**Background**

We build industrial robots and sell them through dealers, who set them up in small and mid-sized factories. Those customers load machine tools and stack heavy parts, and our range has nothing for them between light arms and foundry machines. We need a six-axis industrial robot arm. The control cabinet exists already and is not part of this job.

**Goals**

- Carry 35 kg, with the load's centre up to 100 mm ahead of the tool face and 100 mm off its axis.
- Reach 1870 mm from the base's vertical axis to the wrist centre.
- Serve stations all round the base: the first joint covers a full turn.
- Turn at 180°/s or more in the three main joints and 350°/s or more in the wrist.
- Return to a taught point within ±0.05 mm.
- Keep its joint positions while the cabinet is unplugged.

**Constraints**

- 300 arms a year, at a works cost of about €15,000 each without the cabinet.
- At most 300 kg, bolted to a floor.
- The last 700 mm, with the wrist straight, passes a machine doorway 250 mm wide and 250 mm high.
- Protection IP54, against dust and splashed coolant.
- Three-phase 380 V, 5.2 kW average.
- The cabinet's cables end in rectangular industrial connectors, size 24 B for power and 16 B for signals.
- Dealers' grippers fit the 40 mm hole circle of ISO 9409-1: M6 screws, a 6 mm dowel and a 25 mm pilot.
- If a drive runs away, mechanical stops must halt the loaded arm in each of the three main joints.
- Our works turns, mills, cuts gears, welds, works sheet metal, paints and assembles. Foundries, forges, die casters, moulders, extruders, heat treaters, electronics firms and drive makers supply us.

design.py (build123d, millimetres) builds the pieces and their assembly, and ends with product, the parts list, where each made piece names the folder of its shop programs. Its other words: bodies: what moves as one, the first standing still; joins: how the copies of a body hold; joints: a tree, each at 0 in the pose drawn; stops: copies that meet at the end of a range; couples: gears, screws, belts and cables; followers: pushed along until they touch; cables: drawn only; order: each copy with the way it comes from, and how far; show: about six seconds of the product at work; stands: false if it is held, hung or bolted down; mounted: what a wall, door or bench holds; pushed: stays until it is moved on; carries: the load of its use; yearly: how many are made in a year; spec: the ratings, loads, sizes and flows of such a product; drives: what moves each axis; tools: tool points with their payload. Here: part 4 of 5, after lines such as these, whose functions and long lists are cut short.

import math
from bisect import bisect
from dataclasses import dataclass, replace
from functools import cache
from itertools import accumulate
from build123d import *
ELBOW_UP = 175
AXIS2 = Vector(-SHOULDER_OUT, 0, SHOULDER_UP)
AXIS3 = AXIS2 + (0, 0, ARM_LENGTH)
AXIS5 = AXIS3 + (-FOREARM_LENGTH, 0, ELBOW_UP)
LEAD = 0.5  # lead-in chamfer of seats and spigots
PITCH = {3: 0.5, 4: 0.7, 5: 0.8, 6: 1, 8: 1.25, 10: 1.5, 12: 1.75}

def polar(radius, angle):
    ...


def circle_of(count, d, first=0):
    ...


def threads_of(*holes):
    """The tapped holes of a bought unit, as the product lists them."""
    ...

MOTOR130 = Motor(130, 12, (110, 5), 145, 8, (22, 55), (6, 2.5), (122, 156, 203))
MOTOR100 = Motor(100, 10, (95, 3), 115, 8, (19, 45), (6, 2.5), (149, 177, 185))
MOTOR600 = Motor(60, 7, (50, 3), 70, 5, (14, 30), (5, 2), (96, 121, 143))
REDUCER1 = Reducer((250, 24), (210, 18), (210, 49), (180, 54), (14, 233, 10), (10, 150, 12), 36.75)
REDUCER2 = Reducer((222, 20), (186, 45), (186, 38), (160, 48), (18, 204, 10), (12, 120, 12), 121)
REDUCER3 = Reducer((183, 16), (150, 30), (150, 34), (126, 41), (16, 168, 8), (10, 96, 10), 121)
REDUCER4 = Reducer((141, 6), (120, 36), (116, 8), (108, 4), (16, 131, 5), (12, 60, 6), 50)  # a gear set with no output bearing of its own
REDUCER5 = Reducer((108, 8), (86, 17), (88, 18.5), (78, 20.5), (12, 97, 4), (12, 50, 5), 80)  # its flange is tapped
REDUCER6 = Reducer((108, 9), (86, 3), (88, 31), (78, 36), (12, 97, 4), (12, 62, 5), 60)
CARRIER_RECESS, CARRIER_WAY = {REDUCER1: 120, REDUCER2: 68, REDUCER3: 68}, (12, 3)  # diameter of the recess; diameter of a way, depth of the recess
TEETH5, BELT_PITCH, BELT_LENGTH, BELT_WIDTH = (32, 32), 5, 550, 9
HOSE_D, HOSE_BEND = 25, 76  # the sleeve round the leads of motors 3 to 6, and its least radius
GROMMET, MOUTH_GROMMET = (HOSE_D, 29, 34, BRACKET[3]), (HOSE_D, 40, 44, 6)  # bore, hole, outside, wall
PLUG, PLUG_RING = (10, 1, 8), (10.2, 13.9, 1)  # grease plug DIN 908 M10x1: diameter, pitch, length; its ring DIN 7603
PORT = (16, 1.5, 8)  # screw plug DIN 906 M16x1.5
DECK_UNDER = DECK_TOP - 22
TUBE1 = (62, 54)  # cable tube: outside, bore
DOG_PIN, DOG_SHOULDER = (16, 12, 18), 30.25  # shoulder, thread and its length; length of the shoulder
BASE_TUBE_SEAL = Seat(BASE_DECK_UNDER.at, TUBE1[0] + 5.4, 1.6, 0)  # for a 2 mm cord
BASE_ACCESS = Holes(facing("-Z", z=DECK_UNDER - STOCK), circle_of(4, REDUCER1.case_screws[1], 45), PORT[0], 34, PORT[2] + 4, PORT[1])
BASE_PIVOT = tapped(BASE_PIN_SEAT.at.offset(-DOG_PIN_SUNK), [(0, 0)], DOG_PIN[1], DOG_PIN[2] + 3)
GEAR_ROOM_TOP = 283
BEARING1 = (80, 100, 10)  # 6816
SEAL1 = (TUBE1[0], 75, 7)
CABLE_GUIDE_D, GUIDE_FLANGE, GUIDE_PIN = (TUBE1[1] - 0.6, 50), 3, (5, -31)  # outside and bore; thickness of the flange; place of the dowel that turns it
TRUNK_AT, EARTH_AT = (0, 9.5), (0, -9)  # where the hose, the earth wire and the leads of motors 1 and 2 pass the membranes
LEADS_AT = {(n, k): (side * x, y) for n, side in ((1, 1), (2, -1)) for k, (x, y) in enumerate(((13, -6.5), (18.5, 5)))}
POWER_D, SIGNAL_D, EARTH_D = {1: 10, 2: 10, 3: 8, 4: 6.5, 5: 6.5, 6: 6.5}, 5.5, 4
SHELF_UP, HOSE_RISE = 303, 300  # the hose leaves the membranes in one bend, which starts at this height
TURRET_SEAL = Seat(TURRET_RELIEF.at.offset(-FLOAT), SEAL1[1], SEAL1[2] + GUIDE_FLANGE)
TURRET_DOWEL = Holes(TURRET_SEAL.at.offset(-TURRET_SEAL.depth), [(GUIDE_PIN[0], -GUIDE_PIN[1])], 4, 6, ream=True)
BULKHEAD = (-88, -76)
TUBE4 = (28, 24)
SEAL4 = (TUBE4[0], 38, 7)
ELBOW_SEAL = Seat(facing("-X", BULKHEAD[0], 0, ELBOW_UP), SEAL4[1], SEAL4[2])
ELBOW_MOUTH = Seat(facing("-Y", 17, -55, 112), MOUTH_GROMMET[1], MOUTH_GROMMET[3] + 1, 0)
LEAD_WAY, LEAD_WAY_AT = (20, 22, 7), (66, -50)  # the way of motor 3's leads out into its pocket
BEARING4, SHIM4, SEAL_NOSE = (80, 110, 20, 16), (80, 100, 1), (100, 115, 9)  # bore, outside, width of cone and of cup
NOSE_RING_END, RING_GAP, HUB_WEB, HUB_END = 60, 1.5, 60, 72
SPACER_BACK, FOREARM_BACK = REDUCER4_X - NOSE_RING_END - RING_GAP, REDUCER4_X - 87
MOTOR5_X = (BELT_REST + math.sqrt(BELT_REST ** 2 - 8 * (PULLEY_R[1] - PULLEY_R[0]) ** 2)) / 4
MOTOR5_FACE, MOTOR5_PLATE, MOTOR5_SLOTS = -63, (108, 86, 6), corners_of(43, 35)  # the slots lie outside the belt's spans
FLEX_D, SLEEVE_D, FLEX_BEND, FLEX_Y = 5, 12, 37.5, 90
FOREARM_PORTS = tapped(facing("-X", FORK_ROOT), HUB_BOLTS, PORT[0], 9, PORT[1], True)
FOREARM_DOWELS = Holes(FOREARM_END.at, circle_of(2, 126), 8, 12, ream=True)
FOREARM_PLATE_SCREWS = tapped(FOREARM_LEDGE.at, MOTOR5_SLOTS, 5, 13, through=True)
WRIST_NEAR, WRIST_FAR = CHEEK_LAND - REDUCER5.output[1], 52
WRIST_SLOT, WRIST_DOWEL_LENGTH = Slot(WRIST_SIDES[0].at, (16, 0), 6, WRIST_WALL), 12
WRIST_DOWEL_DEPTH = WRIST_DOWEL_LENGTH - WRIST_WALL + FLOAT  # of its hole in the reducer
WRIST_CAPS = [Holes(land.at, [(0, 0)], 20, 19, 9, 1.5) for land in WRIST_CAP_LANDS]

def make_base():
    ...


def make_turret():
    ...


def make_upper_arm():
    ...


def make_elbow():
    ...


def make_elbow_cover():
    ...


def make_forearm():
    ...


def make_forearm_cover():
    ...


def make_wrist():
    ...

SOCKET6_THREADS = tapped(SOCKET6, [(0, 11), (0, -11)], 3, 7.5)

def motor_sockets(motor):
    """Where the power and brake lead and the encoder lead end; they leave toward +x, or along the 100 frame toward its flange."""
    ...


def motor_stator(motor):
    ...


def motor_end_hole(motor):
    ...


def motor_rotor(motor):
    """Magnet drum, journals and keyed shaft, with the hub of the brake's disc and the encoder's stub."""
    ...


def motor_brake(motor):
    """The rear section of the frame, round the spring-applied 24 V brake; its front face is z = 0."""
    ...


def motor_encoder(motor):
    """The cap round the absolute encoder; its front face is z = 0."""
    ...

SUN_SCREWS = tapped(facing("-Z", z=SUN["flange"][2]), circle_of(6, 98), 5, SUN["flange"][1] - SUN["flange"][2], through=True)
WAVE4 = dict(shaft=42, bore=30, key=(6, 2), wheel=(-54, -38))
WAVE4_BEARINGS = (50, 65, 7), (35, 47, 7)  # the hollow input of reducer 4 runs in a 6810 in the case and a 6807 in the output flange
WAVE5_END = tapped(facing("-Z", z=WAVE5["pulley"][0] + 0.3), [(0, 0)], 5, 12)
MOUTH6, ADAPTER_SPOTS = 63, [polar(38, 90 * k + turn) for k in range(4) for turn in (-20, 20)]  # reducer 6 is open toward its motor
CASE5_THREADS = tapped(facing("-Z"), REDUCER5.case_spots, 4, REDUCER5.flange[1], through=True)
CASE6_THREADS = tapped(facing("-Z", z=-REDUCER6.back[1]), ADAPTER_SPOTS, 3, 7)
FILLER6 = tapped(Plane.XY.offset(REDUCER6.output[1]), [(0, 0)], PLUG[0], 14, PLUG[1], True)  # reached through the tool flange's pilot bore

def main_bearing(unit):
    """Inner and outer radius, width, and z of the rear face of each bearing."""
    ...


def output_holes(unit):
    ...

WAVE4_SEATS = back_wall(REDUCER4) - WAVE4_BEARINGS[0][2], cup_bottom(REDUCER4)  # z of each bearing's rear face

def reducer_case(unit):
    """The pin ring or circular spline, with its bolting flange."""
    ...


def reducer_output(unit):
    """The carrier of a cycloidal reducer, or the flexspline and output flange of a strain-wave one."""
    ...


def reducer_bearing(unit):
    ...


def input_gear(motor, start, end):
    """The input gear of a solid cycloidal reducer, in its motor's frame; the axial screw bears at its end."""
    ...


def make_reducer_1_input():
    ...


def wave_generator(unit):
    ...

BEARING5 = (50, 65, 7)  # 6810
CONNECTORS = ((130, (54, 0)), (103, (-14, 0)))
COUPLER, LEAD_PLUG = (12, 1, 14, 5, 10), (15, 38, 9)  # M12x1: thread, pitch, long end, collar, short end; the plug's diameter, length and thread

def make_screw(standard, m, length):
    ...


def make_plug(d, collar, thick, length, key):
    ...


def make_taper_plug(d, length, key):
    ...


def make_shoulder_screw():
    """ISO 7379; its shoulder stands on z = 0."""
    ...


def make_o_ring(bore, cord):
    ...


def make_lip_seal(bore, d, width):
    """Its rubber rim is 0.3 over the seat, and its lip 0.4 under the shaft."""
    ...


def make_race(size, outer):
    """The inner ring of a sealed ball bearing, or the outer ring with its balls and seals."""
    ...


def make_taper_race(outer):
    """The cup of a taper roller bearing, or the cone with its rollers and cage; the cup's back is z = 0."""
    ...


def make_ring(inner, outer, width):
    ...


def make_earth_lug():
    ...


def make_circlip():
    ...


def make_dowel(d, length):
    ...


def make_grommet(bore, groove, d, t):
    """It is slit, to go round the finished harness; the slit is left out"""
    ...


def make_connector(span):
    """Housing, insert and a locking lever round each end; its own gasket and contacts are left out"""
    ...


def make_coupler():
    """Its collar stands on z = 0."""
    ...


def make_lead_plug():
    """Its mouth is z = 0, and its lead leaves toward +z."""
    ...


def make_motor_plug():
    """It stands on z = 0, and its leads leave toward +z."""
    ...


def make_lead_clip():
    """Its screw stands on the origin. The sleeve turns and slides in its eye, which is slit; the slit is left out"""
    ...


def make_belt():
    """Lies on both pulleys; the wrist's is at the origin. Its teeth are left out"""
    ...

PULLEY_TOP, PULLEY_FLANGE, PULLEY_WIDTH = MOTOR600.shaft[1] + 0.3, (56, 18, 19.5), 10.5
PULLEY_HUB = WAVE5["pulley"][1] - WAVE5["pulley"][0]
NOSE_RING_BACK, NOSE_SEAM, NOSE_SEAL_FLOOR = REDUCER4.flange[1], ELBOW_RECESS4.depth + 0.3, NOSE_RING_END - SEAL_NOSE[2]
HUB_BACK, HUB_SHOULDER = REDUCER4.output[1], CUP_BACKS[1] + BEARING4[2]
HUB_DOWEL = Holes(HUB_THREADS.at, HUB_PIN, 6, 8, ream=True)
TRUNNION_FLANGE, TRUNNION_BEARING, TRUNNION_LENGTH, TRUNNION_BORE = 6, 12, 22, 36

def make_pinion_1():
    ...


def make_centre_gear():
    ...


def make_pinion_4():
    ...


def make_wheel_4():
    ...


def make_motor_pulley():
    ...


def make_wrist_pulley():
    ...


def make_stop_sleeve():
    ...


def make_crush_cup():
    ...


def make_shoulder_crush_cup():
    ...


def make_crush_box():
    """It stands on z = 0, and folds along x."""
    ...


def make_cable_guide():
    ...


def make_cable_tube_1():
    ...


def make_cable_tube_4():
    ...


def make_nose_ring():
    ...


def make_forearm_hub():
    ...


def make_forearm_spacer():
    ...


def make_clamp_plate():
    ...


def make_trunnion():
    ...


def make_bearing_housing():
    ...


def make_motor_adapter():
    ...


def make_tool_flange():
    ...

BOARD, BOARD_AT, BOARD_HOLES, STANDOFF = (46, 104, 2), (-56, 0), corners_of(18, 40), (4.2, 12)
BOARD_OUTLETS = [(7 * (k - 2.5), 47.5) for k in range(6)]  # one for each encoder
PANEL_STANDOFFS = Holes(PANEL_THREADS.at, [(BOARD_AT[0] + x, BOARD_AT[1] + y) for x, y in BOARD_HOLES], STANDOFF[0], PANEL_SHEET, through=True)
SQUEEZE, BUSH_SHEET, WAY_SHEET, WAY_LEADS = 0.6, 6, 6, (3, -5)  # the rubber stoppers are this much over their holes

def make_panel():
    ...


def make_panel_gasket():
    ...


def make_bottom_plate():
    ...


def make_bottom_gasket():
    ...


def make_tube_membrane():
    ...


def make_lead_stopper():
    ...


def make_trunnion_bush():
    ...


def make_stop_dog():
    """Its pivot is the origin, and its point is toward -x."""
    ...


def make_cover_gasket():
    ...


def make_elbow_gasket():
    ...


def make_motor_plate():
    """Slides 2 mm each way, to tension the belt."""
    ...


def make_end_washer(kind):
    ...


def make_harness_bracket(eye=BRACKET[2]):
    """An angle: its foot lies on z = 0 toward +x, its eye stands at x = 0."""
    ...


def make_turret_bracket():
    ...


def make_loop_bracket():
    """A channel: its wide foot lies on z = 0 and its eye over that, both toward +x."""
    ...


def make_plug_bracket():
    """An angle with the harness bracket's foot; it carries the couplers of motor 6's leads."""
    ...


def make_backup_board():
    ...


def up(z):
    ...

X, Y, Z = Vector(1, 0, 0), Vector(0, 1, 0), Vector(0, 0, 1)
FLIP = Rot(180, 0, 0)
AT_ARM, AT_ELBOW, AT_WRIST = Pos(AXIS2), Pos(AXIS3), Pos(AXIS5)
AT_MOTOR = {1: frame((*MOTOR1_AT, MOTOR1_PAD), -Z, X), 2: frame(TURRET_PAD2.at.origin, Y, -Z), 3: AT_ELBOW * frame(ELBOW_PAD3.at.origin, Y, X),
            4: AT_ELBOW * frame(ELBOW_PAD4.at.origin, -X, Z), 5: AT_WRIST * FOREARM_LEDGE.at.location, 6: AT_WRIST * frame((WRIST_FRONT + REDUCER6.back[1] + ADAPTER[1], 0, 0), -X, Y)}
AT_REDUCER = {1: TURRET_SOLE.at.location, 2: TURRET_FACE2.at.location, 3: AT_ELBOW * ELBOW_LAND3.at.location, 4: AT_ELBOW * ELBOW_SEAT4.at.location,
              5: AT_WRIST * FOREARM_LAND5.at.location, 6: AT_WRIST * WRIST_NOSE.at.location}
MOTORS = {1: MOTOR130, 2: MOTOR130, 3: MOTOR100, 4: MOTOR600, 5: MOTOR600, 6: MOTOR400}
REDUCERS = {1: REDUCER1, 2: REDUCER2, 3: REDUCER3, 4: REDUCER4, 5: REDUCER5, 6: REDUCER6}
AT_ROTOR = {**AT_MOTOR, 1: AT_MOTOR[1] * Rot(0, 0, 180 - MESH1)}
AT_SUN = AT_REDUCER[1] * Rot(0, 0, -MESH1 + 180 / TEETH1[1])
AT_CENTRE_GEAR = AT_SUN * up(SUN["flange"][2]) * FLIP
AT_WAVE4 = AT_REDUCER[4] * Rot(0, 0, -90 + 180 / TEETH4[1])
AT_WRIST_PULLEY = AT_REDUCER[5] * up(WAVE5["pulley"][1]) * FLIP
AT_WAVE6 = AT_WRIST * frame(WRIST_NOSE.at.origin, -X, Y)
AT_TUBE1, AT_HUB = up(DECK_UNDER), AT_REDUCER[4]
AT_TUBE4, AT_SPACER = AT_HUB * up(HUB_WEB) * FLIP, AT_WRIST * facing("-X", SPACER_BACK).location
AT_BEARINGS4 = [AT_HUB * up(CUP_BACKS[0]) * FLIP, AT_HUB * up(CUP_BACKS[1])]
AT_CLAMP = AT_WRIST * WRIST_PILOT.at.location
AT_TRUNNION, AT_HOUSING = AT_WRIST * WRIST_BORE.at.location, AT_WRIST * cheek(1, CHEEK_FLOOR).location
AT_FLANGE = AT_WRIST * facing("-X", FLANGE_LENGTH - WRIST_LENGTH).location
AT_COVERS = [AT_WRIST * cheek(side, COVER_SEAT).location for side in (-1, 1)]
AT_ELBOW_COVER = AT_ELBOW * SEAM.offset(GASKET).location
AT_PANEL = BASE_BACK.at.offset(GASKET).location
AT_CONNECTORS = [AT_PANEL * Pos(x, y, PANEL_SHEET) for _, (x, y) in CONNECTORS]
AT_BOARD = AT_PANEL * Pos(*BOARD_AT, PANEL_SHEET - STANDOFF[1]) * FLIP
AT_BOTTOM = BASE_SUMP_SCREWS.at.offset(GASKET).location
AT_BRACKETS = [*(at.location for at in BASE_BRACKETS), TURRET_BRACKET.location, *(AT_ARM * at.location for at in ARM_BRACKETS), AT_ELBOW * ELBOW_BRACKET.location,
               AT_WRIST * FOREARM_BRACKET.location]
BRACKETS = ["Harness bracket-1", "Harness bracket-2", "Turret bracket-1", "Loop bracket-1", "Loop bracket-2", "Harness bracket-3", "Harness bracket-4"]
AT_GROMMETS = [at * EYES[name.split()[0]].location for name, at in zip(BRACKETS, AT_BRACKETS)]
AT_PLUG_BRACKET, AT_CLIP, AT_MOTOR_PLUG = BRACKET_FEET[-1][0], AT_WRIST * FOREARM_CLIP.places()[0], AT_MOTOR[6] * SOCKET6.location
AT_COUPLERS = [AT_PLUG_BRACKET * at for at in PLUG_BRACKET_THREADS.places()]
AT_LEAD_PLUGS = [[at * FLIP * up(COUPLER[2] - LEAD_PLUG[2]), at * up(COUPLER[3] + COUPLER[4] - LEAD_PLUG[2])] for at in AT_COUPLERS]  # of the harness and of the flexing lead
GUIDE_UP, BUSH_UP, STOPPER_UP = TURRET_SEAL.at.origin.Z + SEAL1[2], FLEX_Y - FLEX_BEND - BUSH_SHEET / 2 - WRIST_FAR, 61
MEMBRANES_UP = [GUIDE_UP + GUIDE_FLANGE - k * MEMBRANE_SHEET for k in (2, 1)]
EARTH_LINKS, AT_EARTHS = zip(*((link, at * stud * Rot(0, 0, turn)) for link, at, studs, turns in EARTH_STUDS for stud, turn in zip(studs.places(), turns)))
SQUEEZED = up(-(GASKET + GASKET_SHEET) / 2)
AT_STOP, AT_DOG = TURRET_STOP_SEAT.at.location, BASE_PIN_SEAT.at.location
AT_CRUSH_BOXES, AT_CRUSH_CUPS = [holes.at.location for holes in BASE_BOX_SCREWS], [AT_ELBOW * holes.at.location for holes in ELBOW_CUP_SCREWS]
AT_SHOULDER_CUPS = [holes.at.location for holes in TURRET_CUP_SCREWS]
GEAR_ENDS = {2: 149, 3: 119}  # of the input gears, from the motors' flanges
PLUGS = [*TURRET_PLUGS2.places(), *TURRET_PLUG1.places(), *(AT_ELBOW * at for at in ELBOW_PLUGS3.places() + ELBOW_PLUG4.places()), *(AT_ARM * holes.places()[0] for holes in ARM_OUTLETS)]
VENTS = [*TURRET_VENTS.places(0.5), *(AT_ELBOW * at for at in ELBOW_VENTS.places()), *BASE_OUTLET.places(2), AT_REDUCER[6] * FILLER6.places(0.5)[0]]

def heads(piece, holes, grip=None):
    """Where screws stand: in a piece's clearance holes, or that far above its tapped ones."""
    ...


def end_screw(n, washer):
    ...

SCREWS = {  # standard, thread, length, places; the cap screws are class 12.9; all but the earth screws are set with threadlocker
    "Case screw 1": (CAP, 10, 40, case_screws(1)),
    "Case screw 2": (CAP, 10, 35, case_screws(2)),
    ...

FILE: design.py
O_RINGS = {  # bore, cord, the faces whose grooves they lie in; the screws of the hub are set in liquid sealant
    "Motor 130 O-ring": (MOTOR130.pilot[0], 1.5, [AT_MOTOR[1], AT_MOTOR[2]]),
    "Motor 100 O-ring": (MOTOR100.pilot[0], 1.5, [AT_MOTOR[3]]),
    "Motor 60 O-ring": (MOTOR600.pilot[0], 1.5, [AT_MOTOR[4], AT_MOTOR[6]]),
    **{f"Case {n} O-ring": (REDUCERS[n].back[0], 2 if n < 4 else 1.5, [AT_REDUCER[n] * FLIP]) for n in REDUCERS},
    "Hollow carrier O-ring": (CARRIER_RECESS[REDUCER1] + 4, 2, [AT_REDUCER[1] * up(REDUCER1.output[1])]),
    "Tube 1 O-ring": (TUBE1[0], 2, [BASE_TUBE_SEAL.at.location]),
    "Tube 4 O-ring": (TUBE4[0], 1.5, [AT_HUB * up(HUB_WEB)]),
    "Nose O-ring": (REDUCER4.front[0] + 2, 1.5, [AT_HUB * up(NOSE_RING_BACK)]),
    "Adapter O-ring": (MOUTH6 + 2, 1.5, [AT_REDUCER[6] * CASE6_THREADS.at.location]),
    "Carrier O-ring": (CARRIER_RECESS[REDUCER2] + 4, 2, [AT_REDUCER[n] * up(REDUCERS[n].output[1]) for n in (2, 3)]),
}


def screws(name):
    standard, m, length, places = SCREWS[name]
    return [at * make_screw(standard, m, length) for at in places]


def o_rings(name):
    bore, cord, faces = O_RINGS[name]
    seal = make_o_ring(bore, cord)
    return [at * up(-0.4 * cord) * seal for at in faces]


def bearings(n):
    bearing = reducer_bearing(REDUCERS[n])
    return [AT_REDUCER[n] * up(z) * bearing for z in main_bearing(REDUCERS[n])[3]]


def motor_parts(make, *axes):
    motor = MOTORS[axes[0]]
    part, z = make(motor), {motor_brake: -motor.ends[0], motor_encoder: -motor.ends[1]}.get(make, 0)
    return [(AT_ROTOR if make is motor_rotor else AT_MOTOR)[n] * up(z) * part for n in axes]


def placed(piece, *places):
    return [at * piece for at in places]


if __name__ == "__main__":
    assembly = Compound(children=[
        Location() * make_base(),  # Base-1
        Location() * make_turret(),  # Turret-1
        AT_STOP * make_stop_sleeve(),  # Stop sleeve-1
        AT_DOG * make_stop_dog(),  # Stop dog-1
        BASE_PIVOT.at.location * make_shoulder_screw(),  # Shoulder screw-1
        *placed(make_crush_box(), *AT_CRUSH_BOXES),  # Crush box
        *placed(make_crush_cup(), *AT_CRUSH_CUPS),  # Crush cup
        *placed(make_shoulder_crush_cup(), *AT_SHOULDER_CUPS),  # Shoulder crush cup
        AT_ARM * make_upper_arm(),  # Upper arm-1
        AT_ELBOW * make_elbow(),  # Elbow housing-1
        AT_ELBOW_COVER * make_elbow_cover(),  # Elbow cover-1
        AT_ELBOW_COVER * SQUEEZED * make_elbow_gasket(),  # Elbow gasket-1
        AT_HUB * make_nose_ring(),  # Nose ring-1
        AT_HUB * make_forearm_hub(),  # Forearm hub-1
        AT_SPACER * make_forearm_spacer(),  # Forearm spacer-1
        AT_WRIST * make_forearm(),  # Forearm-1
        *placed(make_forearm_cover(), *AT_COVERS),  # Forearm cover
        *placed(make_cover_gasket(), *(at * SQUEEZED for at in AT_COVERS)),  # Cover gasket
        AT_WRIST * make_wrist(),  # Wrist body-1
        AT_FLANGE * make_tool_flange(),  # Tool flange-1
        *motor_parts(motor_stator, 1, 2),  # Motor 130 stator
        *motor_parts(motor_rotor, 1, 2),  # Motor 130 rotor
        *motor_parts(motor_brake, 1, 2),  # Motor 130 brake
        *motor_parts(motor_encoder, 1, 2),  # Motor 130 encoder
        *motor_parts(motor_stator, 3),  # Motor 100 stator
        *motor_parts(motor_rotor, 3),  # Motor 100 rotor
        *motor_parts(motor_brake, 3),  # Motor 100 brake
        *motor_parts(motor_encoder, 3),  # Motor 100 encoder
        *motor_parts(motor_stator, 4, 5),  # Motor 600 W stator
        *motor_parts(motor_rotor, 4, 5),  # Motor 600 W rotor
        *motor_parts(motor_brake, 4, 5),  # Motor 600 W brake
        *motor_parts(motor_encoder, 4, 5),  # Motor 600 W encoder
        *motor_parts(motor_stator, 6),  # Motor 400 W stator
        *motor_parts(motor_rotor, 6),  # Motor 400 W rotor
        *motor_parts(motor_brake, 6),  # Motor 400 W brake
        *motor_parts(motor_encoder, 6),  # Motor 400 W encoder
        AT_REDUCER[1] * reducer_case(REDUCER1),  # Reducer 1 case-1
        AT_REDUCER[1] * reducer_output(REDUCER1),  # Reducer 1 output-1
        AT_SUN * make_reducer_1_input(),  # Reducer 1 input-1
        AT_REDUCER[1] * up(-2) * make_ring(70, 90, 10),  # Reducer 1 input bearing-1
        *bearings(1),  # Reducer 1 bearing
        AT_REDUCER[2] * reducer_case(REDUCER2),  # Reducer 2 case-1
        AT_REDUCER[2] * reducer_output(REDUCER2),  # Reducer 2 output-1
        AT_MOTOR[2] * input_gear(MOTOR130, 8, GEAR_ENDS[2]),  # Reducer 2 input-1
        *bearings(2),  # Reducer 2 bearing
        AT_REDUCER[3] * reducer_case(REDUCER3),  # Reducer 3 case-1
        AT_REDUCER[3] * reducer_output(REDUCER3),  # Reducer 3 output-1
        AT_MOTOR[3] * input_gear(MOTOR100, 6, GEAR_ENDS[3]),  # Reducer 3 input-1
        *bearings(3),  # Reducer 3 bearing
        AT_REDUCER[4] * reducer_case(REDUCER4),  # Reducer 4 case-1
        AT_REDUCER[4] * reducer_output(REDUCER4),  # Reducer 4 output-1
        AT_WAVE4 * wave_generator(REDUCER4),  # Reducer 4 input-1
        AT_REDUCER[4] * up(WAVE4_SEATS[0]) * make_ring(*WAVE4_BEARINGS[0]),  # Reducer 4 rear bearing-1
        AT_REDUCER[4] * up(WAVE4_SEATS[1]) * make_ring(*WAVE4_BEARINGS[1]),  # Reducer 4 front bearing-1
        AT_REDUCER[5] * reducer_case(REDUCER5),  # Reducer 5 case-1
        AT_REDUCER[5] * reducer_output(REDUCER5),  # Reducer 5 output-1
        AT_REDUCER[5] * wave_generator(REDUCER5),  # Reducer 5 input-1
        *bearings(5),  # Reducer 5 bearing
        AT_REDUCER[6] * reducer_case(REDUCER6),  # Reducer 6 case-1
        AT_REDUCER[6] * reducer_output(REDUCER6),  # Reducer 6 output-1
        AT_WAVE6 * wave_generator(REDUCER6),  # Reducer 6 input-1
        *bearings(6),  # Reducer 6 bearing
        AT_ROTOR[1] * make_pinion_1(),  # Pinion 1-1
        end_screw(1, None) * make_end_washer("large"),  # Large end washer-1
        AT_CENTRE_GEAR * make_centre_gear(),  # Centre gear-1
        up(GEAR_ROOM_TOP) * make_race(BEARING1, False),  # Centre bearing inner ring-1

        up(GEAR_ROOM_TOP) * make_race(BEARING1, True),  # Centre bearing outer ring-1
        up(TURRET_SEAL.at.origin.Z) * make_lip_seal(*SEAL1),  # Lip seal 1-1
        up(GUIDE_UP) * make_cable_guide(),  # Cable guide-1
        Pos(*GUIDE_PIN, GUIDE_UP + LEAD) * make_dowel(TURRET_DOWEL.d, 8),  # Guide dowel-1
        *placed(make_tube_membrane(), *map(up, MEMBRANES_UP)),  # Tube membrane
        AT_TUBE1 * make_cable_tube_1(),  # Cable tube 1-1
        AT_ROTOR[4] * make_pinion_4(),  # Pinion 4-1
        *placed(make_end_washer("small"), end_screw(4, None), AT_WRIST_PULLEY * up(PULLEY_HUB), end_screw(6, None)),  # Small end washer
        AT_WAVE4 * up(WAVE4["wheel"][0]) * make_wheel_4(),  # Wheel 4-1
        AT_WAVE4 * up(WAVE4["wheel"][0] - 1.75) * make_circlip(),  # Circlip-1
        AT_ELBOW * ELBOW_SEAL.at.location * FLIP * make_lip_seal(*SEAL4),  # Lip seal 4-1
        AT_TUBE4 * make_cable_tube_4(),  # Cable tube 4-1
        *placed(make_taper_race(True), *AT_BEARINGS4),  # Forearm bearing cup
        *placed(make_taper_race(False), *AT_BEARINGS4),  # Forearm bearing cone
        AT_HUB * up(HUB_BACK) * make_ring(*SHIM4),  # Shim-1
        AT_HUB * up(NOSE_SEAL_FLOOR) * make_lip_seal(*SEAL_NOSE),  # Nose seal-1
        *placed(make_dowel(6, 14), *heads(AT_HUB, HUB_DOWEL, -7.5)),  # Hub dowel
        *placed(make_taper_plug(PORT[0], PORT[2], 8), *heads(AT_WRIST, FOREARM_PORTS), *BASE_ACCESS.places(1.5)),  # Port plug
        *placed(make_dowel(8, 20), *heads(AT_WRIST, FOREARM_DOWELS, -11)),  # Dowel
        AT_MOTOR[5] * make_motor_plate(),  # Motor plate-1
        *placed(make_ring(5.3, 10, 1), *heads(AT_WRIST, FOREARM_PLATE_SCREWS, MOTOR5_PLATE[2])),  # Plate washer
        AT_WRIST * WRIST_SLOT.at.location * Pos(*WRIST_SLOT.spot, WRIST_DOWEL_DEPTH - WRIST_DOWEL_LENGTH) * make_dowel(WRIST_SLOT.d, WRIST_DOWEL_LENGTH),  # Wrist dowel-1
        AT_CLAMP * make_clamp_plate(),  # Clamp plate-1
        AT_ROTOR[5] * make_motor_pulley(),  # Motor pulley-1
        end_screw(5, None) * make_end_washer("pulley"),  # Pulley washer-1
        AT_WRIST_PULLEY * make_wrist_pulley(),  # Wrist pulley-1
        AT_WRIST_PULLEY * up((PULLEY_WIDTH - BELT_WIDTH) / 2) * make_belt(),  # Belt-1
        AT_TRUNNION * make_trunnion(),  # Trunnion-1
        AT_TRUNNION * up(TRUNNION_BEARING) * make_race(BEARING5, False),  # Trunnion bearing inner ring-1
        AT_TRUNNION * up(TRUNNION_BEARING) * make_race(BEARING5, True),  # Trunnion bearing outer ring-1
        AT_HOUSING * make_bearing_housing(),  # Bearing housing-1
        AT_TRUNNION * up(BUSH_UP) * make_trunnion_bush(),  # Trunnion bush-1
        AT_MOTOR[6] * make_motor_adapter(),  # Motor adapter-1
        *placed(make_plug(20, 26, 2, 8, 10), *(at for cap in WRIST_CAPS for at in heads(AT_WRIST, cap))),  # Wrist plug
        *placed(make_ring(*PLUG_RING), *PLUGS),  # Sealing ring
        *placed(make_plug(PLUG[0], 14, 3, PLUG[2], 5), *(at * up(PLUG_RING[2]) for at in PLUGS)),  # Grease plug
        *placed(make_taper_plug(PLUG[0], PLUG[2], 5), *VENTS),  # Vent plug
        AT_PANEL * make_panel(),  # Connector panel-1
        AT_PANEL * SQUEEZED * make_panel_gasket(),  # Panel gasket-1
        AT_CONNECTORS[0] * make_connector(CONNECTORS[0][0]),  # Power connector-1
        AT_CONNECTORS[1] * make_connector(CONNECTORS[1][0]),  # Signal connector-1
        *placed(make_ring(3, *STANDOFF), *(at * FLIP for at in heads(AT_PANEL, PANEL_STANDOFFS))),  # Standoff
        AT_BOARD * make_backup_board(),  # Backup board-1
        AT_BOTTOM * make_bottom_plate(),  # Bottom plate-1
        AT_BOTTOM * SQUEEZED * make_bottom_gasket(),  # Bottom gasket-1
        *placed(make_harness_bracket(), *AT_BRACKETS[:2], *AT_BRACKETS[5:]),  # Harness bracket
        AT_BRACKETS[2] * make_turret_bracket(),  # Turret bracket-1
        *placed(make_loop_bracket(), *AT_BRACKETS[3:5]),  # Loop bracket
        *placed(make_ring(5.3, 10, 0.6), *AT_EARTHS),  # Earth lock washer
        *placed(make_earth_lug(), *(at * up(0.6) for at in AT_EARTHS)),  # Earth lug
        *placed(make_grommet(*GROMMET), *AT_GROMMETS),  # Grommet
        AT_ELBOW * ELBOW_MOUTH.at.offset(-MOUTH_GROMMET[3]).location * make_grommet(*MOUTH_GROMMET),  # Mouth grommet-1
        AT_ELBOW * Pos(*LEAD_WAY_AT, STOPPER_UP) * make_lead_stopper(),  # Lead stopper-1
        AT_PLUG_BRACKET * make_plug_bracket(),  # Plug bracket-1
        AT_COUPLERS[0] * make_coupler(),  # Power coupler-1
        AT_COUPLERS[1] * make_coupler(),  # Signal coupler-1
        *placed(make_lead_plug(), *AT_LEAD_PLUGS[0]),  # Power plug
        *placed(make_lead_plug(), *AT_LEAD_PLUGS[1]),  # Signal plug
        AT_MOTOR_PLUG * make_motor_plug(),  # Motor 6 plug-1
        AT_CLIP * make_lead_clip(),  # Lead clip-1
        *o_rings("Motor 130 O-ring"),  # Motor 130 O-ring
        *o_rings("Motor 100 O-ring"),  # Motor 100 O-ring
        *o_rings("Motor 60 O-ring"),  # Motor 60 O-ring
        *o_rings("Case 1 O-ring"),  # Case 1 O-ring
        *o_rings("Case 2 O-ring"),  # Case 2 O-ring
        *o_rings("Case 3 O-ring"),  # Case 3 O-ring
        *o_rings("Case 4 O-ring"),  # Case 4 O-ring
        *o_rings("Case 5 O-ring"),  # Case 5 O-ring
        *o_rings("Case 6 O-ring"),  # Case 6 O-ring
        *o_rings("Hollow carrier O-ring"),  # Hollow carrier O-ring
        *o_rings("Carrier O-ring"),  # Carrier O-ring
        *o_rings("Tube 1 O-ring"),  # Tube 1 O-ring
        *o_rings("Tube 4 O-ring"),  # Tube 4 O-ring
        *o_rings("Nose O-ring"),  # Nose O-ring
        *o_rings("Adapter O-ring"),  # Adapter O-ring
        *screws("Case screw 1"),  # Case screw 1
        *screws("Case screw 2"),  # Case screw 2
        *screws("Case screw 3"),  # Case screw 3
        *screws("Case screw 4"),  # Case screw 4
        *screws("Case screw 5"),  # Case screw 5
        *screws("Case screw 6"),  # Case screw 6
        *screws("Output screw 1"),  # Output screw 1
        *screws("Output screw 2"),  # Output screw 2
        *screws("Output screw 3"),  # Output screw 3
        *screws("Output screw 4"),  # Output screw 4
        *screws("Output screw 5"),  # Output screw 5
        *screws("Output screw 6"),  # Output screw 6
        *screws("Motor screw M8"),  # Motor screw M8
        *screws("Motor screw M5"),  # Motor screw M5
        *screws("Motor 5 screw"),  # Motor 5 screw
        *screws("Motor 6 screw"),  # Motor 6 screw
        *screws("Pinion 1 screw"),  # Pinion 1 screw
        *screws("Input gear 2 screw"),  # Input gear 2 screw
        *screws("Input gear 3 screw"),  # Input gear 3 screw
        *screws("End screw"),  # End screw
        *screws("Centre gear screw"),  # Centre gear screw
        *screws("Tube 1 screw"),  # Tube 1 screw
        *screws("Tube 4 screw"),  # Tube 4 screw
        *screws("Ring screw"),  # Ring screw
        *screws("Forearm screw"),  # Forearm screw
        *screws("Motor plate screw"),  # Motor plate screw
        *screws("Trunnion screw"),  # Trunnion screw
        *screws("Housing screw"),  # Housing screw
        *screws("Adapter screw"),  # Adapter screw
        *screws("Cover screw"),  # Cover screw
        *screws("Elbow cover screw"),  # Elbow cover screw
        *screws("Panel screw"),  # Panel screw
        *screws("Connector screw"),  # Connector screw
        *screws("Bottom plate screw"),  # Bottom plate screw
        *screws("Bracket screw"),  # Bracket screw
        *screws("Clip screw"),  # Clip screw
        *screws("Motor 6 plug screw"),  # Motor 6 plug screw
        *screws("Stop screw"),  # Stop screw
        *screws("Crush box screw"),  # Crush box screw
        *screws("Crush cup screw"),  # Crush cup screw
        *screws("Earth screw"),  # Earth screw
        *screws("Board screw"),  # Board screw
    ])


# ---------------------------------------------------------------- the harness
# Supply, from the cabinet's six drives, behind its main breaker and their overcurrent trips, through the power connector (six modules in a 24 B frame):
#   motors 1, 2: 3 x 380 V, 12 A, 36 A peak, cable 4 x 2.5 + 2 x 0.5 mm2;  motor 3: 6 A, 18 A peak, 4 x 1.5 + 2 x 0.5 mm2;  each on a 4-pole 40 A module
#   motors 4, 5: 2 A, 6 A peak;  motor 6: 1.4 A, 4.2 A peak;  4 x 0.5 + 2 x 0.5 mm2;  on 12 of the 16 contacts of two 16 A modules
#   brakes: 24 V, 0.9 A (1 to 3) and 0.3 A (4 to 6), from the drives' brake outputs, on the last pair of each motor cable;  on a 12-pole 10 A module
# Through the signal connector (36 of its 72 contacts):
#   encoders 1 to 6: 5 V, 0.15 A each, from their drives, on three pairs of a 4 x 2 x 0.2 mm2 cable: supply, data, winding thermistor
# Backup: 3.6 V, 0.6 mA, from the two lithium cells of the backup board. The fourth pair of each encoder cable leaves its sheath in the base
#   and plugs into an outlet of its own on the board, so the encoders keep their count with the cabinet unplugged.
# Earth runs from the two terminals of the power connector's frame to the base and to the turret, and on from casting to casting through upper arm, elbow and forearm.
# Each motor's cable has an earth core too. The wrist is earthed twice, by the core and the screen of motor 6's lead; that motor's frame is bolted to it bare.
# All that moves is robot cable, rated for +-360 degrees of twist a metre:
#   axis 1: the leads lie unsheathed in two slack loops in the base and rise through the plastic guide; 610 mm or more take +-180 degrees, 300 a metre
#   axes 2, 3: the leads of motors 3 to 6 run in one hose from the membranes to the elbow's mouth. The loop brackets hold it on the joints' axes, so its bends
#     keep their shape and only the free loops twist: 475 mm take +-103 degrees at the shoulder, 650 mm take +-140 at the elbow. The earth wires leave it by sealed branches.
#   axis 4: the leads of motors 5 and 6 and the forearm's earth wire lie unsheathed in a slack loop over motor 4; they twist from there through the tube to the forearm's eye
#   axis 5: two thin leads (4 x 0.34 + 2 x 0.14 mm2, and the encoder's) leave the trunnion on the axis in a sleeve, bend once at 7.5 diameters, and slide in a guide clip;
#     370 mm take +-130 degrees. They have a plug at each end, and are changed under the far cover with the motor in place.
# The harness is made on the bench: its modules clip into the connectors' frames last, and it is laid into the open brackets from the side.
# Ties bind the bundle at each grommet and at the tie holes; they and the plugs at motors 1 to 5 are left out
# The stop buttons of cabinet and pendant take the torque off all six drives and let the brakes fall.
LINKS = ["base", "turret", "upper arm", "elbow", "forearm", "wrist", "flange"]
O = (0, 0, 0)
BACKUP_D, FIXED_BEND, SLACK_BEND, SHOULDER_BEND, TUBE_BEND = 2.5, 3.1, 52, 115, 35  # a lead that lies still is bent to 3.1 diameters; radii of the loops in the base, at the shoulder and in the elbow


def way(body, origin, *points):
    """Points of a cable's way on one body: (x, y, z, direction)."""
    return [(body, Vector(origin) + p[:3], Vector(p[3]).normalized()) for p in points]


def bend(body, at, heading, to, radius):
    """Points of a bend from one heading to another, at most 30 degrees apart."""
    angle, inward = heading.get_angle(to), to - heading * to.dot(heading)
    steps = math.ceil(angle / 30 - 0.05)
    turns = [polar(1, angle * (k + 1) / steps) for k in range(steps)]
    return [(body, at + (heading * s + inward.normalized() * (1 - c)) * radius, heading * c + inward.normalized() * s) for c, s in turns]


def bent(body, radius, *points):
    """A cable's way on one body: between each two of the points it bends at that radius, runs straight, and bends again."""
    route = [points[0]]
    for (_, a, leave), (last, b, arrive) in zip(points, points[1:]):
        run = (b - a).normalized()
        for _ in range(40):
            before, after = (heading * radius * math.tan(math.radians(heading.get_angle(run)) / 2) for heading in (leave, arrive))
            run = (run + (b - after - a - before).normalized()).normalized()
        for point in [*bend(body, a, leave, run, radius), *back(bend(body, b, -arrive, -run, radius))]:
            if min((point[1] - end).length for end in (route[-1][1], b)) > radius / 8:
                route.append(point)
        route.append((last, b, arrive))
    return route


def back(route):
    return [(body, at, -direction) for body, at, direction in reversed(route)]


def eye(body, k, sense):
    at = Plane(AT_GROMMETS[k])
    return [(body, at.origin + at.z_dir, at.z_dir * sense)]


def lane(route, across, spot):
    """One cable of a bundle, which follows the route without twisting."""
    points, last = [], route[0][2]
    for body, at, direction in route:
        middle = (last + direction).normalized()
        across, last = across - middle * 2 * across.dot(middle), direction
        points.append((body, at + across * spot[0] + direction.cross(across) * spot[1], direction))
    return points


def plug_of(body, n, k):
    """The end of a cable at a motor's power (0) or encoder (1) socket."""
    at = Plane(AT_MOTOR[n])
    return [(body, at.from_local_coords(motor_sockets(MOTORS[n])[k]), -at.z_dir if n == 3 else -at.x_dir)]


def pin_of(k, x, y):
    """Where a wire leaves the power (0) or the signal (1) connector."""
    return [("base", (AT_CONNECTORS[k] * Pos(x, y, -14)).position, -X)]


def tail_of(k, end):
    """Where the harness (0) enters its plug for motor 6, or the flexing lead (1) leaves its own."""
    return [("forearm", (AT_LEAD_PLUGS[k][end] * up(LEAD_PLUG[1])).position, -X)]


def lug_of(k):
    """Where a wire enters an earth lug."""
    at = Plane(AT_EARTHS[k])
    return [(EARTH_LINKS[k], at.from_local_coords((17, 0, 3.2)), -at.x_dir)]


def slack_loop(k, side, riser):
    """From an eye in the base round one side of the drum, and up into the cable guide."""
    return bent("base", SLACK_BEND, *eye("base", k, 1), *way("base", O, (-29, side * 114, 82, (-1, side * -0.05, -0.3)), (-69, side * 27, 32, (1, side * -0.7, -0.05)), (*riser, 92, Z)))


LOOPS = [slack_loop(0, 1, TRUNK_AT), slack_loop(1, -1, (0, -16))]
TURRET_RUN = bent("turret", HOSE_BEND, *way("turret", O, (*TRUNK_AT, MEMBRANES_UP[0] - 6, Z), (*TRUNK_AT, HOSE_RISE, Z)), *eye("turret", 2, -1))
SHOULDER_LOOP = bent("turret", SHOULDER_BEND, TURRET_RUN[-1], *way("turret", O, (-95, 312, 445, (-1, 0, 0.73))), *eye("upper arm", 3, -1))
LOWER_ARM_RUN = bent("upper arm", HOSE_BEND, SHOULDER_LOOP[-1], *way("upper arm", AXIS2, (0, 154, 370, Z)))
UPPER_ARM_RUN = bent("upper arm", HOSE_BEND + 8, LOWER_ARM_RUN[-1], *eye("upper arm", 4, 1))
ELBOW_LOOP = bent("elbow", HOSE_BEND + 4, UPPER_ARM_RUN[-1], *way("elbow", AXIS3, (53, 298, 85, (0.1, 0, 1)), (-103, 254, 183, (-1, -0.4, -0.25))), *eye("elbow", 5, -1))
FRONT_RUN = bent("elbow", HOSE_BEND, ELBOW_LOOP[-1], *way("elbow", AXIS3, (-81, -113, 72, (1, 0, 0.2)), (17, -54, 112, (0.25, 1, 0.1))))
HOSE = [*TURRET_RUN, *SHOULDER_LOOP[1:], *LOWER_ARM_RUN[1:], *UPPER_ARM_RUN[1:], *ELBOW_LOOP[1:], *FRONT_RUN[1:]]
ARM_EYE = len(TURRET_RUN) + len(SHOULDER_LOOP) - 2  # which of the hose's points lies in the first loop bracket
TUBE_LOOP = bent("elbow", TUBE_BEND, *way("elbow", AXIS3, (-1, -19, 198, (1, 0.25, 0.95)), (52, 20, 182, (-0.15, 1, -0.8)), (-35, 24, 182, (-0.7, -1, -0.05)), (BULKHEAD[1] + 4, 0, ELBOW_UP, -X)))
FLEX_RUN = [*way("wrist", AXIS5, (0, WRIST_FAR + BUSH_UP, 0, Y), (0, FLEX_Y - FLEX_BEND, 0, Y)), *bend("forearm", AXIS5 + Y * (FLEX_Y - FLEX_BEND), Y, X, FLEX_BEND), *way("forearm", AXIS5, (MOTOR5_X + 50, FLEX_Y, 0, X))]
# Where each motor's power (0) and encoder (1) lead lies in the hose, in the loop of motors 1 and 2, and in the cable tube of axis 4.
BUNDLE = dict(zip([(3, 0), (5, 0), (4, 1), (6, 0), (3, 1), "earth", (6, 1), (4, 0), (5, 1)], [(0, 0), *circle_of(8, 16, -45)]))
LOOP_BUNDLE = {(1, 0): (5.2, 0), (1, 1): (3, 8), (2, 0): (-5.2, 0), (2, 1): (-3, 8), "earth": (0, -7)}
TUBE_BUNDLE = {(5, 0): (-4, -4), (5, 1): (-4, 4), (6, 0): (4, -4), (6, 1): (4, 4), "earth": (0, 0)}
# What each lead passes on the turret, beyond the membranes, or in the elbow, beyond the hose.
BRANCHES = {(1, 0): [(51, 39, 364, (1, 0.55, 0.5)), (178, -25, 402, (0.1, -1, 0.15))], (1, 1): [(43, 26, 345, (0.75, 0.25, 1)), (96, 20, 413, (0.45, -0.8, 1))],
            (2, 0): [(-42, -20, 347, (-0.7, -1, 0.25))], (2, 1): [(-30, -7, 323, (-0.75, -1, 0.45))],
            (3, 0): [(71, -42, 109, (0.5, -0.25, -1))], (3, 1): [(48, -38, 109, (1, 0, -0.6))],
            (4, 0): [(17, -37, 161, (-0.2, 0.3, 1))], (4, 1): [(26, -25, 164, (1, 0.2, 0.95))],
            (5, 0): [(-6, -34, 145, (-0.6, -0.15, 1))], (5, 1): [(-20, -29, 149, (-0.4, 0.7, 1))],
            (6, 0): [(35, -36, 140, (0.45, -0.55, 1))], (6, 1): [(-33, -36, 150, (-0.7, -0.35, 1))]}
MOTOR3_TURNS = [(65, -71, -16, (-0.1, -1, -0.75)), (62, -79, 34, (-0.15, -1, -0.6))]


def diameter(n, k):
    return SIGNAL_D if k else POWER_D[n]


def laid(body, d, *points):
    """A lead that lies still."""
    return bent(body, FIXED_BEND * d, *points)


def through_base(loop, spot, top, d):
    """From an eye in the base, round the slack loop and up the cable guide to its place in the membranes."""
    route = back(lane(back(LOOPS[loop]), X, (spot[0], -spot[1])))
    return [*route[:-1], *bent("base", 4 * d, route[-1], *way("base", O, (*top, DECK_UNDER + 10, Z))), *way("turret", O, (*top, MEMBRANES_UP[0] - 7, Z))]


def through_tube(key):
    """Round the slack loop in the elbow, and through the cable tube of axis 4 to the eye in the forearm."""
    y, z = TUBE_BUNDLE[key]
    return [*back(lane(back(TUBE_LOOP), Y, (y, z))), *way("forearm", AXIS5, (FOREARM_BACK, y, z, -X)), *lane(eye("forearm", 6, 1), Y, (y, -z))]


def branch(n, k, start):
    """From the hose's end to the motor, or to the plugs of motor 6."""
    d, first = diameter(n, k), [start, *way("elbow", AXIS3, *BRANCHES[n, k])]
    if n == 3:
        x, y = LEAD_WAY_AT[0], LEAD_WAY_AT[1] + WAY_LEADS[k]
        return laid("elbow", d, *first, *way("elbow", AXIS3, (x, y, STOPPER_UP + WAY_SHEET, -Z), (x, y, STOPPER_UP, -Z), MOTOR3_TURNS[k]), *plug_of("elbow", n, k))
    if n == 4:
        return laid("elbow", d, *first, *plug_of("elbow", n, k))
    tube = through_tube((n, k))
    last = [*way("forearm", AXIS5, (320, 25, 8 * k - 4, -X)), *plug_of("forearm", n, k)] if n == 5 else tail_of(k, 0)
    return [*laid("elbow", d, *first, tube[0]), *tube[1:-1], *laid("forearm", d, tube[-1], *last)]


@cache
def lead(n, k):
    """The power and brake cable (0) or the encoder cable (1) of a motor, from its eye in the base."""
    d = diameter(n, k)
    if n < 3:
        out = [*way("turret", O, (*LEADS_AT[n, k], MEMBRANES_UP[1] + 7, Z), *BRANCHES[n, k]), *plug_of("turret", n, k)]
        return [*through_base(1, LOOP_BUNDLE[n, k], LEADS_AT[n, k], d), *laid("turret", d, *out)]
    hose = lane(HOSE, X, BUNDLE[n, k])
    return [*through_base(0, BUNDLE[n, k], tuple(hose[0][1])[:2], d), *hose[1:-1], *branch(n, k, hose[-1])]


def fed(start, d, route):
    """A lead with its first stretch, from a connector or the board to its eye."""
    return [*bent("base", 4 * d, *start, route[0]), *route[1:]]


def flex_lead(k):
    """From motor 6's plug through the sleeve to its own plug in the forearm."""
    sleeve = lane(FLEX_RUN, Z, ((k - 0.5) * FLEX_D, 0))
    return [*back(plug_of("wrist", 6, k)), *sleeve[:-1], *bent("forearm", FLEX_BEND, sleeve[-1], *back(tail_of(k, 1)))]


def cable(d, finish, points):
    return {"d": d, "finish": finish, "through": [[body, [round(v, 2) for v in at], [round(v, 3) for v in direction]] for body, at, direction in points]}


EARTH_LANE, EARTH_TUBE = lane(HOSE, X, BUNDLE["earth"]), through_tube("earth")
EARTH_WIRES = [
    laid("base", EARTH_D, *pin_of(0, 0, 48), *way("base", O, (116, 43, 128, (-1, -0.35, -0.5))), *lug_of(0)),
    [*fed(pin_of(0, 0, -48), EARTH_D, through_base(1, LOOP_BUNDLE["earth"], EARTH_AT, EARTH_D)),
     *laid("turret", EARTH_D, *way("turret", O, (*EARTH_AT, MEMBRANES_UP[1] + 7, Z), (19, 13, 319, (0.3, 1, -0.3))), *lug_of(1))],
    [*laid("turret", EARTH_D, *back(lug_of(2)), *way("turret", O, (-16, 33, 325, (0.55, -0.15, 1))), EARTH_LANE[3]), *EARTH_LANE[4:ARM_EYE], *laid("upper arm", EARTH_D, EARTH_LANE[ARM_EYE], *lug_of(3))],
    [*laid("upper arm", EARTH_D, *back(lug_of(4)), EARTH_LANE[ARM_EYE + 4]), *EARTH_LANE[ARM_EYE + 5:-1],
     *laid("elbow", EARTH_D, EARTH_LANE[-1], *way("elbow", AXIS3, (5, -35, 115, (-0.75, -0.1, 1))), *lug_of(5))],
    [*laid("elbow", EARTH_D, *back(lug_of(6)), *way("elbow", AXIS3, (-27, -1, 211, (1, -0.55, -0.85))), EARTH_TUBE[0]), *EARTH_TUBE[1:-1],
     *laid("forearm", EARTH_D, EARTH_TUBE[-1], *way("forearm", AXIS5, (370, 29, -34, -X), (260, 80, -35, -X)), *lug_of(7))]]
CABLES = [*(cable(diameter(n, k), "black rubber", fed(pin_of(k, 6 - 12 * (n % 2), (3.5 - n) * 12), diameter(n, k), lead(n, k))) for n in MOTORS for k in (0, 1)),
          *(cable(FLEX_D, "black rubber", flex_lead(k)) for k in (0, 1)), cable(SLEEVE_D, "black rubber", FLEX_RUN), cable(HOSE_D, "black rubber", HOSE),
          *(cable(BACKUP_D, "red plastic", fed([("base", (AT_BOARD * Pos(*outlet, 8)).position, -X)], SIGNAL_D, lead(n, 1))) for n, outlet in zip(MOTORS, BOARD_OUTLETS)),
          *(cable(EARTH_D, "green plastic", points) for points in EARTH_WIRES)]


# ---------------------------------------------------------------- the product
def copies(name, first=1, last=None):
    last = last or (len(SCREWS[name][3]) if name in SCREWS else first)
    return [f"{name}-{k}" for k in range(first, last + 1)]


def put(what, side=None, travel=60):
    return {"put": what, **({"from": list(side), "travel": travel} if side else {})}


def group(name, *steps):
    return {"group": name, "steps": list(steps)}


def made(folder, material, finish, **more):
    return {"folder": folder, "material": material, "finish": finish, **more}


def bought(name, material, finish, grams, **more):
    return {"bought": name, "material": material, "finish": finish, "grams": grams, **more}


def thread(male, d, pitch, start, end):
    return {"male": male, "d": d, "pitch": pitch, "from": [0, 0, start], "to": [0, 0, end]}


PALE, BLACK = "#dfe2ec paint", "#1b1c1f paint"
MOTOR_NAMES = {1: ("Motor 130", 1), 2: ("Motor 130", 2), 3: ("Motor 100", 1), 4: ("Motor 600 W", 1), 5: ("Motor 600 W", 2), 6: ("Motor 400 W", 1)}
MOTOR_DATA = {  # as sold; grams of stator, rotor, brake and encoder
    1: ("AC servo motor 130 frame 380 V 3.1 kW 15 N m, 45 N m peak, 5000 rpm", (6900, 2900, 1700, 500)),
    3: ("AC servo motor 100 frame 380 V 2 kW 6.4 N m, 19 N m peak, 5000 rpm", (3900, 1700, 900, 150)),
    4: ("AC servo motor 60 frame 380 V 600 W 1.9 N m, 5.7 N m peak, 6000 rpm", (1050, 450, 400, 120)),
    6: ("AC servo motor 60 frame 380 V 400 W 1.27 N m, 3.8 N m peak, 6000 rpm", (780, 330, 400, 120))}
MOTOR_THREADS = {**{("rotor", n): threads_of(motor_end_hole(MOTORS[n])) for n in MOTOR_DATA}, ("stator", 6): threads_of(SOCKET6_THREADS)}
REDUCER_DATA = {  # as sold; grams of case, output, input and one bearing
    1: ("hollow cycloidal reducer size 120C 36.75:1, 1176 N m, 2940 N m peak, tilting moment 3920 N m", (7800, 10200, 1500, 520)),
    2: ("cycloidal reducer size 150N 121:1, 1500 N m", (6900, 10800, 620, 470)),
    3: ("cycloidal reducer size 60N 121:1, 600 N m", (3500, 5000, 480, 360)),
    4: ("hollow strain wave reducer size 32 50:1 with two input ball bearings, without output bearing, 140 N m mean, 281 N m peak", (1100, 900, 750)),
    5: ("high-torque strain wave reducer size 25 80:1 with input shaft, 113 N m mean, 178 N m peak", (760, 540, 220, 110)),
    6: ("strain wave reducer size 25 60:1, 70 N m", (760, 560, 180, 110))}
REDUCER_THREADS = {**{("output", n): threads_of(output_holes(unit), *[FILLER6] * (n == 6)) for n, unit in REDUCERS.items()},
                   ("input", 1): threads_of(SUN_SCREWS), ("input", 5): threads_of(WAVE5_END), ("case", 5): threads_of(CASE5_THREADS), ("case", 6): threads_of(CASE6_THREADS)}
PLUG_RATINGS = {"Power": "M-coded, 6 poles 630 V 8 A", "Signal": "A-coded, 8 poles 30 V 2 A"}
AXES = {1: (O, Z, (-180, 180), 202), 2: (AXIS2, Y, (-108, 98), 211), 3: (AXIS3, Y, (-80, 200), 234),
        4: (AXIS5, X, (-200, 200), 470), 5: (AXIS5, Y, (-130, 130), 405), 6: (AXIS5, X, (-360, 360), 535)}  # point, direction, range, degrees a second
MOTOR_ON = {1: "turret", 2: "turret", 3: "elbow", 4: "elbow", 5: "forearm", 6: "wrist"}
# Ratios in all: 122.5, 121, 121, 75, 80 and 60 to 1.
# Rated: the motor's torque x ratio x 0.8, or the reducer's highest mean torque if that is less. Peak: the reducer's limit for starting and stopping.
# With 35 kg, axis 5 holds 50 N m, or 84 with the load 100 out. Reducer 1 is tilted by 1640 N m at full reach, and by 3400 while axis 2 runs up in 0.4 s.
TORQUES = {1: (1176, 2940), 2: (1450, 3750), 3: (600, 1500), 4: (114, 280), 5: (113, 178), 6: (60, 127)}


def motor(n, *parts):
    name, k = MOTOR_NAMES[n]
    return [f"{name} {part}-{k}" for part in parts or ("stator", "rotor", "brake", "encoder")]


def motor_case(n):
    return motor(n, "stator", "brake", "encoder")


def reducer_shell(n):
    return [f"Reducer {n} case-1", *copies(f"Reducer {n} bearing", 1, 2 if n < 4 else 1) * (n != 4)]


def reducer(n):
    return [*reducer_shell(n), f"Reducer {n} output-1", f"Reducer {n} input-1"]


def bracket(k):
    return [BRACKETS[k - 1], f"Grommet-{k}", *copies("Bracket screw", 2 * k - 1, 2 * k)]


def earth(link, parts=("lock washer", "lug", "screw")):
    return [f"Earth {part}-{k + 1}" for part in parts for k, on in enumerate(EARTH_LINKS) if on == link]


def fit_earth(link, side, travel=60):
    return [put(earth(link, [part]), side, travel) for part in ("lock washer", "lug", "screw")]


def fit_bracket(k, travel=60, slide=0):
    """slide: how far the bracket is pushed along its seat, once it lies on it."""
    at = Plane(AT_BRACKETS[k - 1])
    way_in = {"put": [f"@bracket {k}"], "path": [list(at.x_dir * slide), list(at.z_dir * travel)]} if slide else put([f"@bracket {k}"], at.z_dir, travel)
    return [group(f"bracket {k}", put([BRACKETS[k - 1]]), put([f"Grommet-{k}"], Plane(AT_GROMMETS[k - 1]).z_dir * -1, 20)), way_in,
            put(copies("Bracket screw", 2 * k - 1, 2 * k), at.z_dir, travel)]


def spin(name, on, at):
    return {"name": name, "type": "hinge", "on": on, "moves": name, "at": list(at.position), "axis": [abs(round(v)) for v in Plane(at).z_dir]}


def geared(follows, n, ratio):
    return {"follows": follows, "drive": f"axis {n}", "ratio": ratio, "between": [f"Reducer {n} input-1", f"Reducer {n} output-1"], "unit": True}


product = {
    "name": "1870BK six-axis industrial robot arm",
    "yearly": 300,

    "pieces": {
        "Base": made("base", "ductile iron", BLACK),
        "Turret": made("turret", "ductile iron", PALE),
        "Upper arm": made("upper_arm", "ductile iron", PALE),
        "Elbow housing": made("elbow_housing", "aluminium A356", PALE),
        "Elbow cover": made("elbow_cover", "aluminium A356", PALE),
        "Forearm": made("forearm", "aluminium A356", PALE),
        "Forearm cover": made("forearm_cover", "aluminium A356", PALE),
        "Wrist body": made("wrist_body", "aluminium A356", BLACK),
        "Nose ring": made("nose_ring", "steel C45", PALE),
        "Forearm hub": made("forearm_hub", "alloy steel 42CrMo4", "blackened steel"),
        "Forearm spacer": made("forearm_spacer", "aluminium 6061-T6", PALE),
        "Tool flange": made("tool_flange", "alloy steel 42CrMo4", "blackened steel"),
        "Trunnion": made("trunnion", "alloy steel 42CrMo4", "blackened steel"),
        "Clamp plate": made("clamp_plate", "alloy steel 42CrMo4", "blackened steel"),
        "Bearing housing": made("bearing_housing", "aluminium 6061-T6", "aluminium"),
        "Motor adapter": made("motor_adapter", "aluminium 6061-T6", "aluminium"),
        "Stop sleeve": made("stop_sleeve", "alloy steel 42CrMo4", PALE),
        "Stop dog": made("stop_dog", "alloy steel 42CrMo4", BLACK),
        "Crush box": made("crush_box", "mild steel S235", BLACK),
        "Crush cup": made("crush_cup", "aluminium 6063-T6", "aluminium"),
        "Shoulder crush cup": made("shoulder_crush_cup", "mild steel S235", PALE),
        "Cable guide": made("cable_guide", "acetal (POM)", "black plastic"),
        "Cable tube 1": made("cable_tube_1", "steel C45", "blackened steel"),
        "Cable tube 4": made("cable_tube_4", "steel C45", "blackened steel"),
        **{name: made(name.lower().replace(" ", "_"), "case-hardening steel 16MnCr5", "steel") for name in ("Pinion 1", "Centre gear", "Pinion 4", "Wheel 4")},
        **{name: made(name.lower().replace(" ", "_"), "aluminium 6061-T6", "aluminium") for name in ("Motor pulley", "Wrist pulley")},
        **{name: made(name.lower().replace(" ", "_"), "mild steel S235", "zinc steel")
           for name in ("Motor plate", "Harness bracket", "Turret bracket", "Loop bracket", "Plug bracket", "Bottom plate", "Large end washer", "Small end washer", "Pulley washer")},
        "Connector panel": made("connector_panel", "mild steel S235", BLACK),
        **{name: made(name.lower().replace(" ", "_"), "rubber NBR", "#c4c7d0 rubber") for name in ("Cover gasket", "Elbow gasket", "Panel gasket")},
        **{name: made(name.lower().replace(" ", "_"), "rubber NBR", "black rubber") for name in ("Bottom gasket", "Tube membrane", "Lead stopper", "Trunnion bush")},
        "Backup board": made("backup_board", "FR4", "green plastic"),
        **{f"{MOTOR_NAMES[n][0]} {part}": bought(f"{name}, with thermal protector, 24 V brake and 23-bit absolute encoder", "steel", "steel" if part == "rotor" else BLACK, weight,
                                                 **({"threads": MOTOR_THREADS[part, n]} if (part, n) in MOTOR_THREADS else {}))
           for n, (name, grams) in MOTOR_DATA.items() for part, weight in zip(("stator", "rotor", "brake", "encoder"), grams)},
        **{f"Reducer {n} {part}": bought(name, "steel", {(2, "case"): PALE, (3, "case"): PALE, (6, "case"): "blackened steel"}.get((n, part), "steel"), weight,
                                         **({"threads": REDUCER_THREADS[part, n]} if (part, n) in REDUCER_THREADS else {}))
           for n, (name, grams) in REDUCER_DATA.items() for part, weight in zip(("case", "output", "input", "bearing"), grams)},
        "Reducer 1 input bearing": bought(REDUCER_DATA[1][0], "steel", "steel", 135),
        "Reducer 4 rear bearing": bought(REDUCER_DATA[4][0], "steel", "steel", 52),
        "Reducer 4 front bearing": bought(REDUCER_DATA[4][0], "steel", "steel", 29),
        "Centre bearing inner ring": bought("ball bearing 6816 C3 80x100x10", "steel", "steel", 55),
        "Centre bearing outer ring": bought("ball bearing 6816 C3 80x100x10", "steel", "steel", 95),
        "Trunnion bearing inner ring": bought("sealed ball bearing 6810-2RS C3 50x65x7", "steel", "steel", 18),
        "Trunnion bearing outer ring": bought("sealed ball bearing 6810-2RS C3 50x65x7", "steel", "steel", 34),
        "Forearm bearing cup": bought("taper roller bearing 32916 80x110x20", "steel", "steel", 150),
        "Forearm bearing cone": bought("taper roller bearing 32916 80x110x20", "steel", "steel", 400),
        "Shim": bought("shim ring DIN 988 80x100x1", "steel", "steel", 22),
        "Nose seal": bought("radial shaft seal 100x115x9", "rubber FKM", "brown rubber", 35),
        "Lip seal 1": bought("radial shaft seal 62x75x7", "rubber FKM", "brown rubber", 16),
        "Lip seal 4": bought("radial shaft seal 28x38x7", "rubber FKM", "brown rubber", 6),
        "Belt": bought(f"toothed belt HTD {BELT_LENGTH}-5M-{BELT_WIDTH}", "rubber CR", "black rubber", 20),
        "Circlip": bought("circlip DIN 471 42x1.75", "spring steel", "blackened steel", 7, flexible=True),
        "Dowel": {"bought": "ISO2338 8x20"},
        "Wrist dowel": {"bought": f"ISO2338 {WRIST_SLOT.d}x{WRIST_DOWEL_LENGTH}"},
        "Hub dowel": {"bought": "ISO2338 6x14"},
        "Guide dowel": {"bought": "ISO2338 4x8"},
        "Shoulder screw": bought("shoulder screw ISO 7379 16x30 M12", "steel", "blackened steel", 100, threads=[thread(True, DOG_PIN[1], PITCH[DOG_PIN[1]], 0, -DOG_PIN[2])]),
        "Plate washer": {"bought": "ISO7089 M5"},
        "Sealing ring": bought("sealing ring DIN 7603 A 10x14x1", "aluminium", "aluminium", 0.2),
        "Standoff": {"bought": "STANDOFF M3x12"},
        "Earth lug": bought("crimp ring terminal M5 2.5 mm2", "copper", "zinc steel", 1),
        "Earth lock washer": bought("serrated lock washer DIN 6798 A5.3", "spring steel", "zinc steel", 0.3),
        "Grommet": bought("split rubber grommet 25x29x3", "rubber CR", "black rubber", 3),
        "Mouth grommet": bought("split rubber grommet 25x40x6", "rubber CR", "black rubber", 12),
        "Lead clip": bought("cable guide clip 13 mm", "PA6", "black plastic", 3),
        "Motor 6 plug": bought("keyed servo plug with a metal shell, 630 V 6 A: power, earth, brake and encoder", "zinc", "nickel", 18),
        "Power connector": bought("heavy-duty connector size 24 B, bulkhead housing with two levers and keyed modules, 500 V: 3 x 4 poles 40 A, 2 x 8 poles 16 A, 12 poles 10 A", "aluminium A380", "grey paint", 480),
        "Signal connector": bought("heavy-duty connector size 16 B, bulkhead housing with two levers and keyed insert, 250 V: 72 poles 10 A", "aluminium A380", "grey paint", 320),
        **{f"{kind} coupler": bought(f"bulkhead coupler M12, {rating}", "brass", "nickel", 16, threads=[thread(True, *COUPLER[:2], 0, -COUPLER[2]), thread(True, *COUPLER[:2], COUPLER[3], sum(COUPLER[3:]))])
           for kind, rating in PLUG_RATINGS.items()},
        **{f"{kind} plug": bought(f"shielded cable plug M12, {rating}", "brass", "nickel", 28, threads=[thread(False, *COUPLER[:2], 0, LEAD_PLUG[2])]) for kind, rating in PLUG_RATINGS.items()},
        **{name: bought(f"screw plug {standard} M{d}x{pitch}", "steel", "zinc steel", grams, threads=[thread(True, d, pitch, 0, -length)])
           for name, standard, (d, pitch, length), grams in (("Grease plug", "DIN 908", PLUG, 7), ("Vent plug", "DIN 906", PLUG, 4), ("Port plug", "DIN 906", PORT, 9))},
        "Wrist plug": bought("blanking plug M20x1.5", "aluminium", BLACK, 9, threads=[thread(True, 20, 1.5, 0, -8)]),
        **{name: {"bought": f"ORING {bore}x{cord}"} for name, (bore, cord, _) in O_RINGS.items()},
        **{name: {"bought": f"{standard} M{m}x{length}", "finish": "blackened steel" if name.startswith(("Motor", "Output")) or name == "Case screw 6" else "zinc steel"}
           for name, (standard, m, length, _) in SCREWS.items()},
    },
    "bodies": {
        "base": ["Base-1", "Reducer 1 output-1"],
        "turret": ["Turret-1", "Stop sleeve-1", "Stop screw-1", *reducer_shell(1), *reducer_shell(2), *motor_case(1), *motor_case(2), *copies("Motor 130 O-ring", 1, 2), "Case 1 O-ring-1", "Case 2 O-ring-1", *copies("Case screw 1"),
                   *copies("Case screw 2"), *copies("Motor screw M8", 1, 8), "Centre bearing outer ring-1", "Lip seal 1-1", "Cable guide-1", "Guide dowel-1", *copies("Tube membrane", 1, 2),
                   *copies("Sealing ring", 1, 3), *copies("Grease plug", 1, 3), *copies("Vent plug", 1, 2), *copies("Shoulder crush cup", 1, 2), *copies("Crush cup screw", 3), *bracket(3), *earth("turret")],
        "upper arm": ["Upper arm-1", "Reducer 2 output-1", "Reducer 3 output-1", *copies("Carrier O-ring", 1, 2), *copies("Output screw 2"), *copies("Output screw 3"), *bracket(4), *bracket(5),
                      *copies("Sealing ring", 7, 8), *copies("Grease plug", 7, 8), *earth("upper arm")],
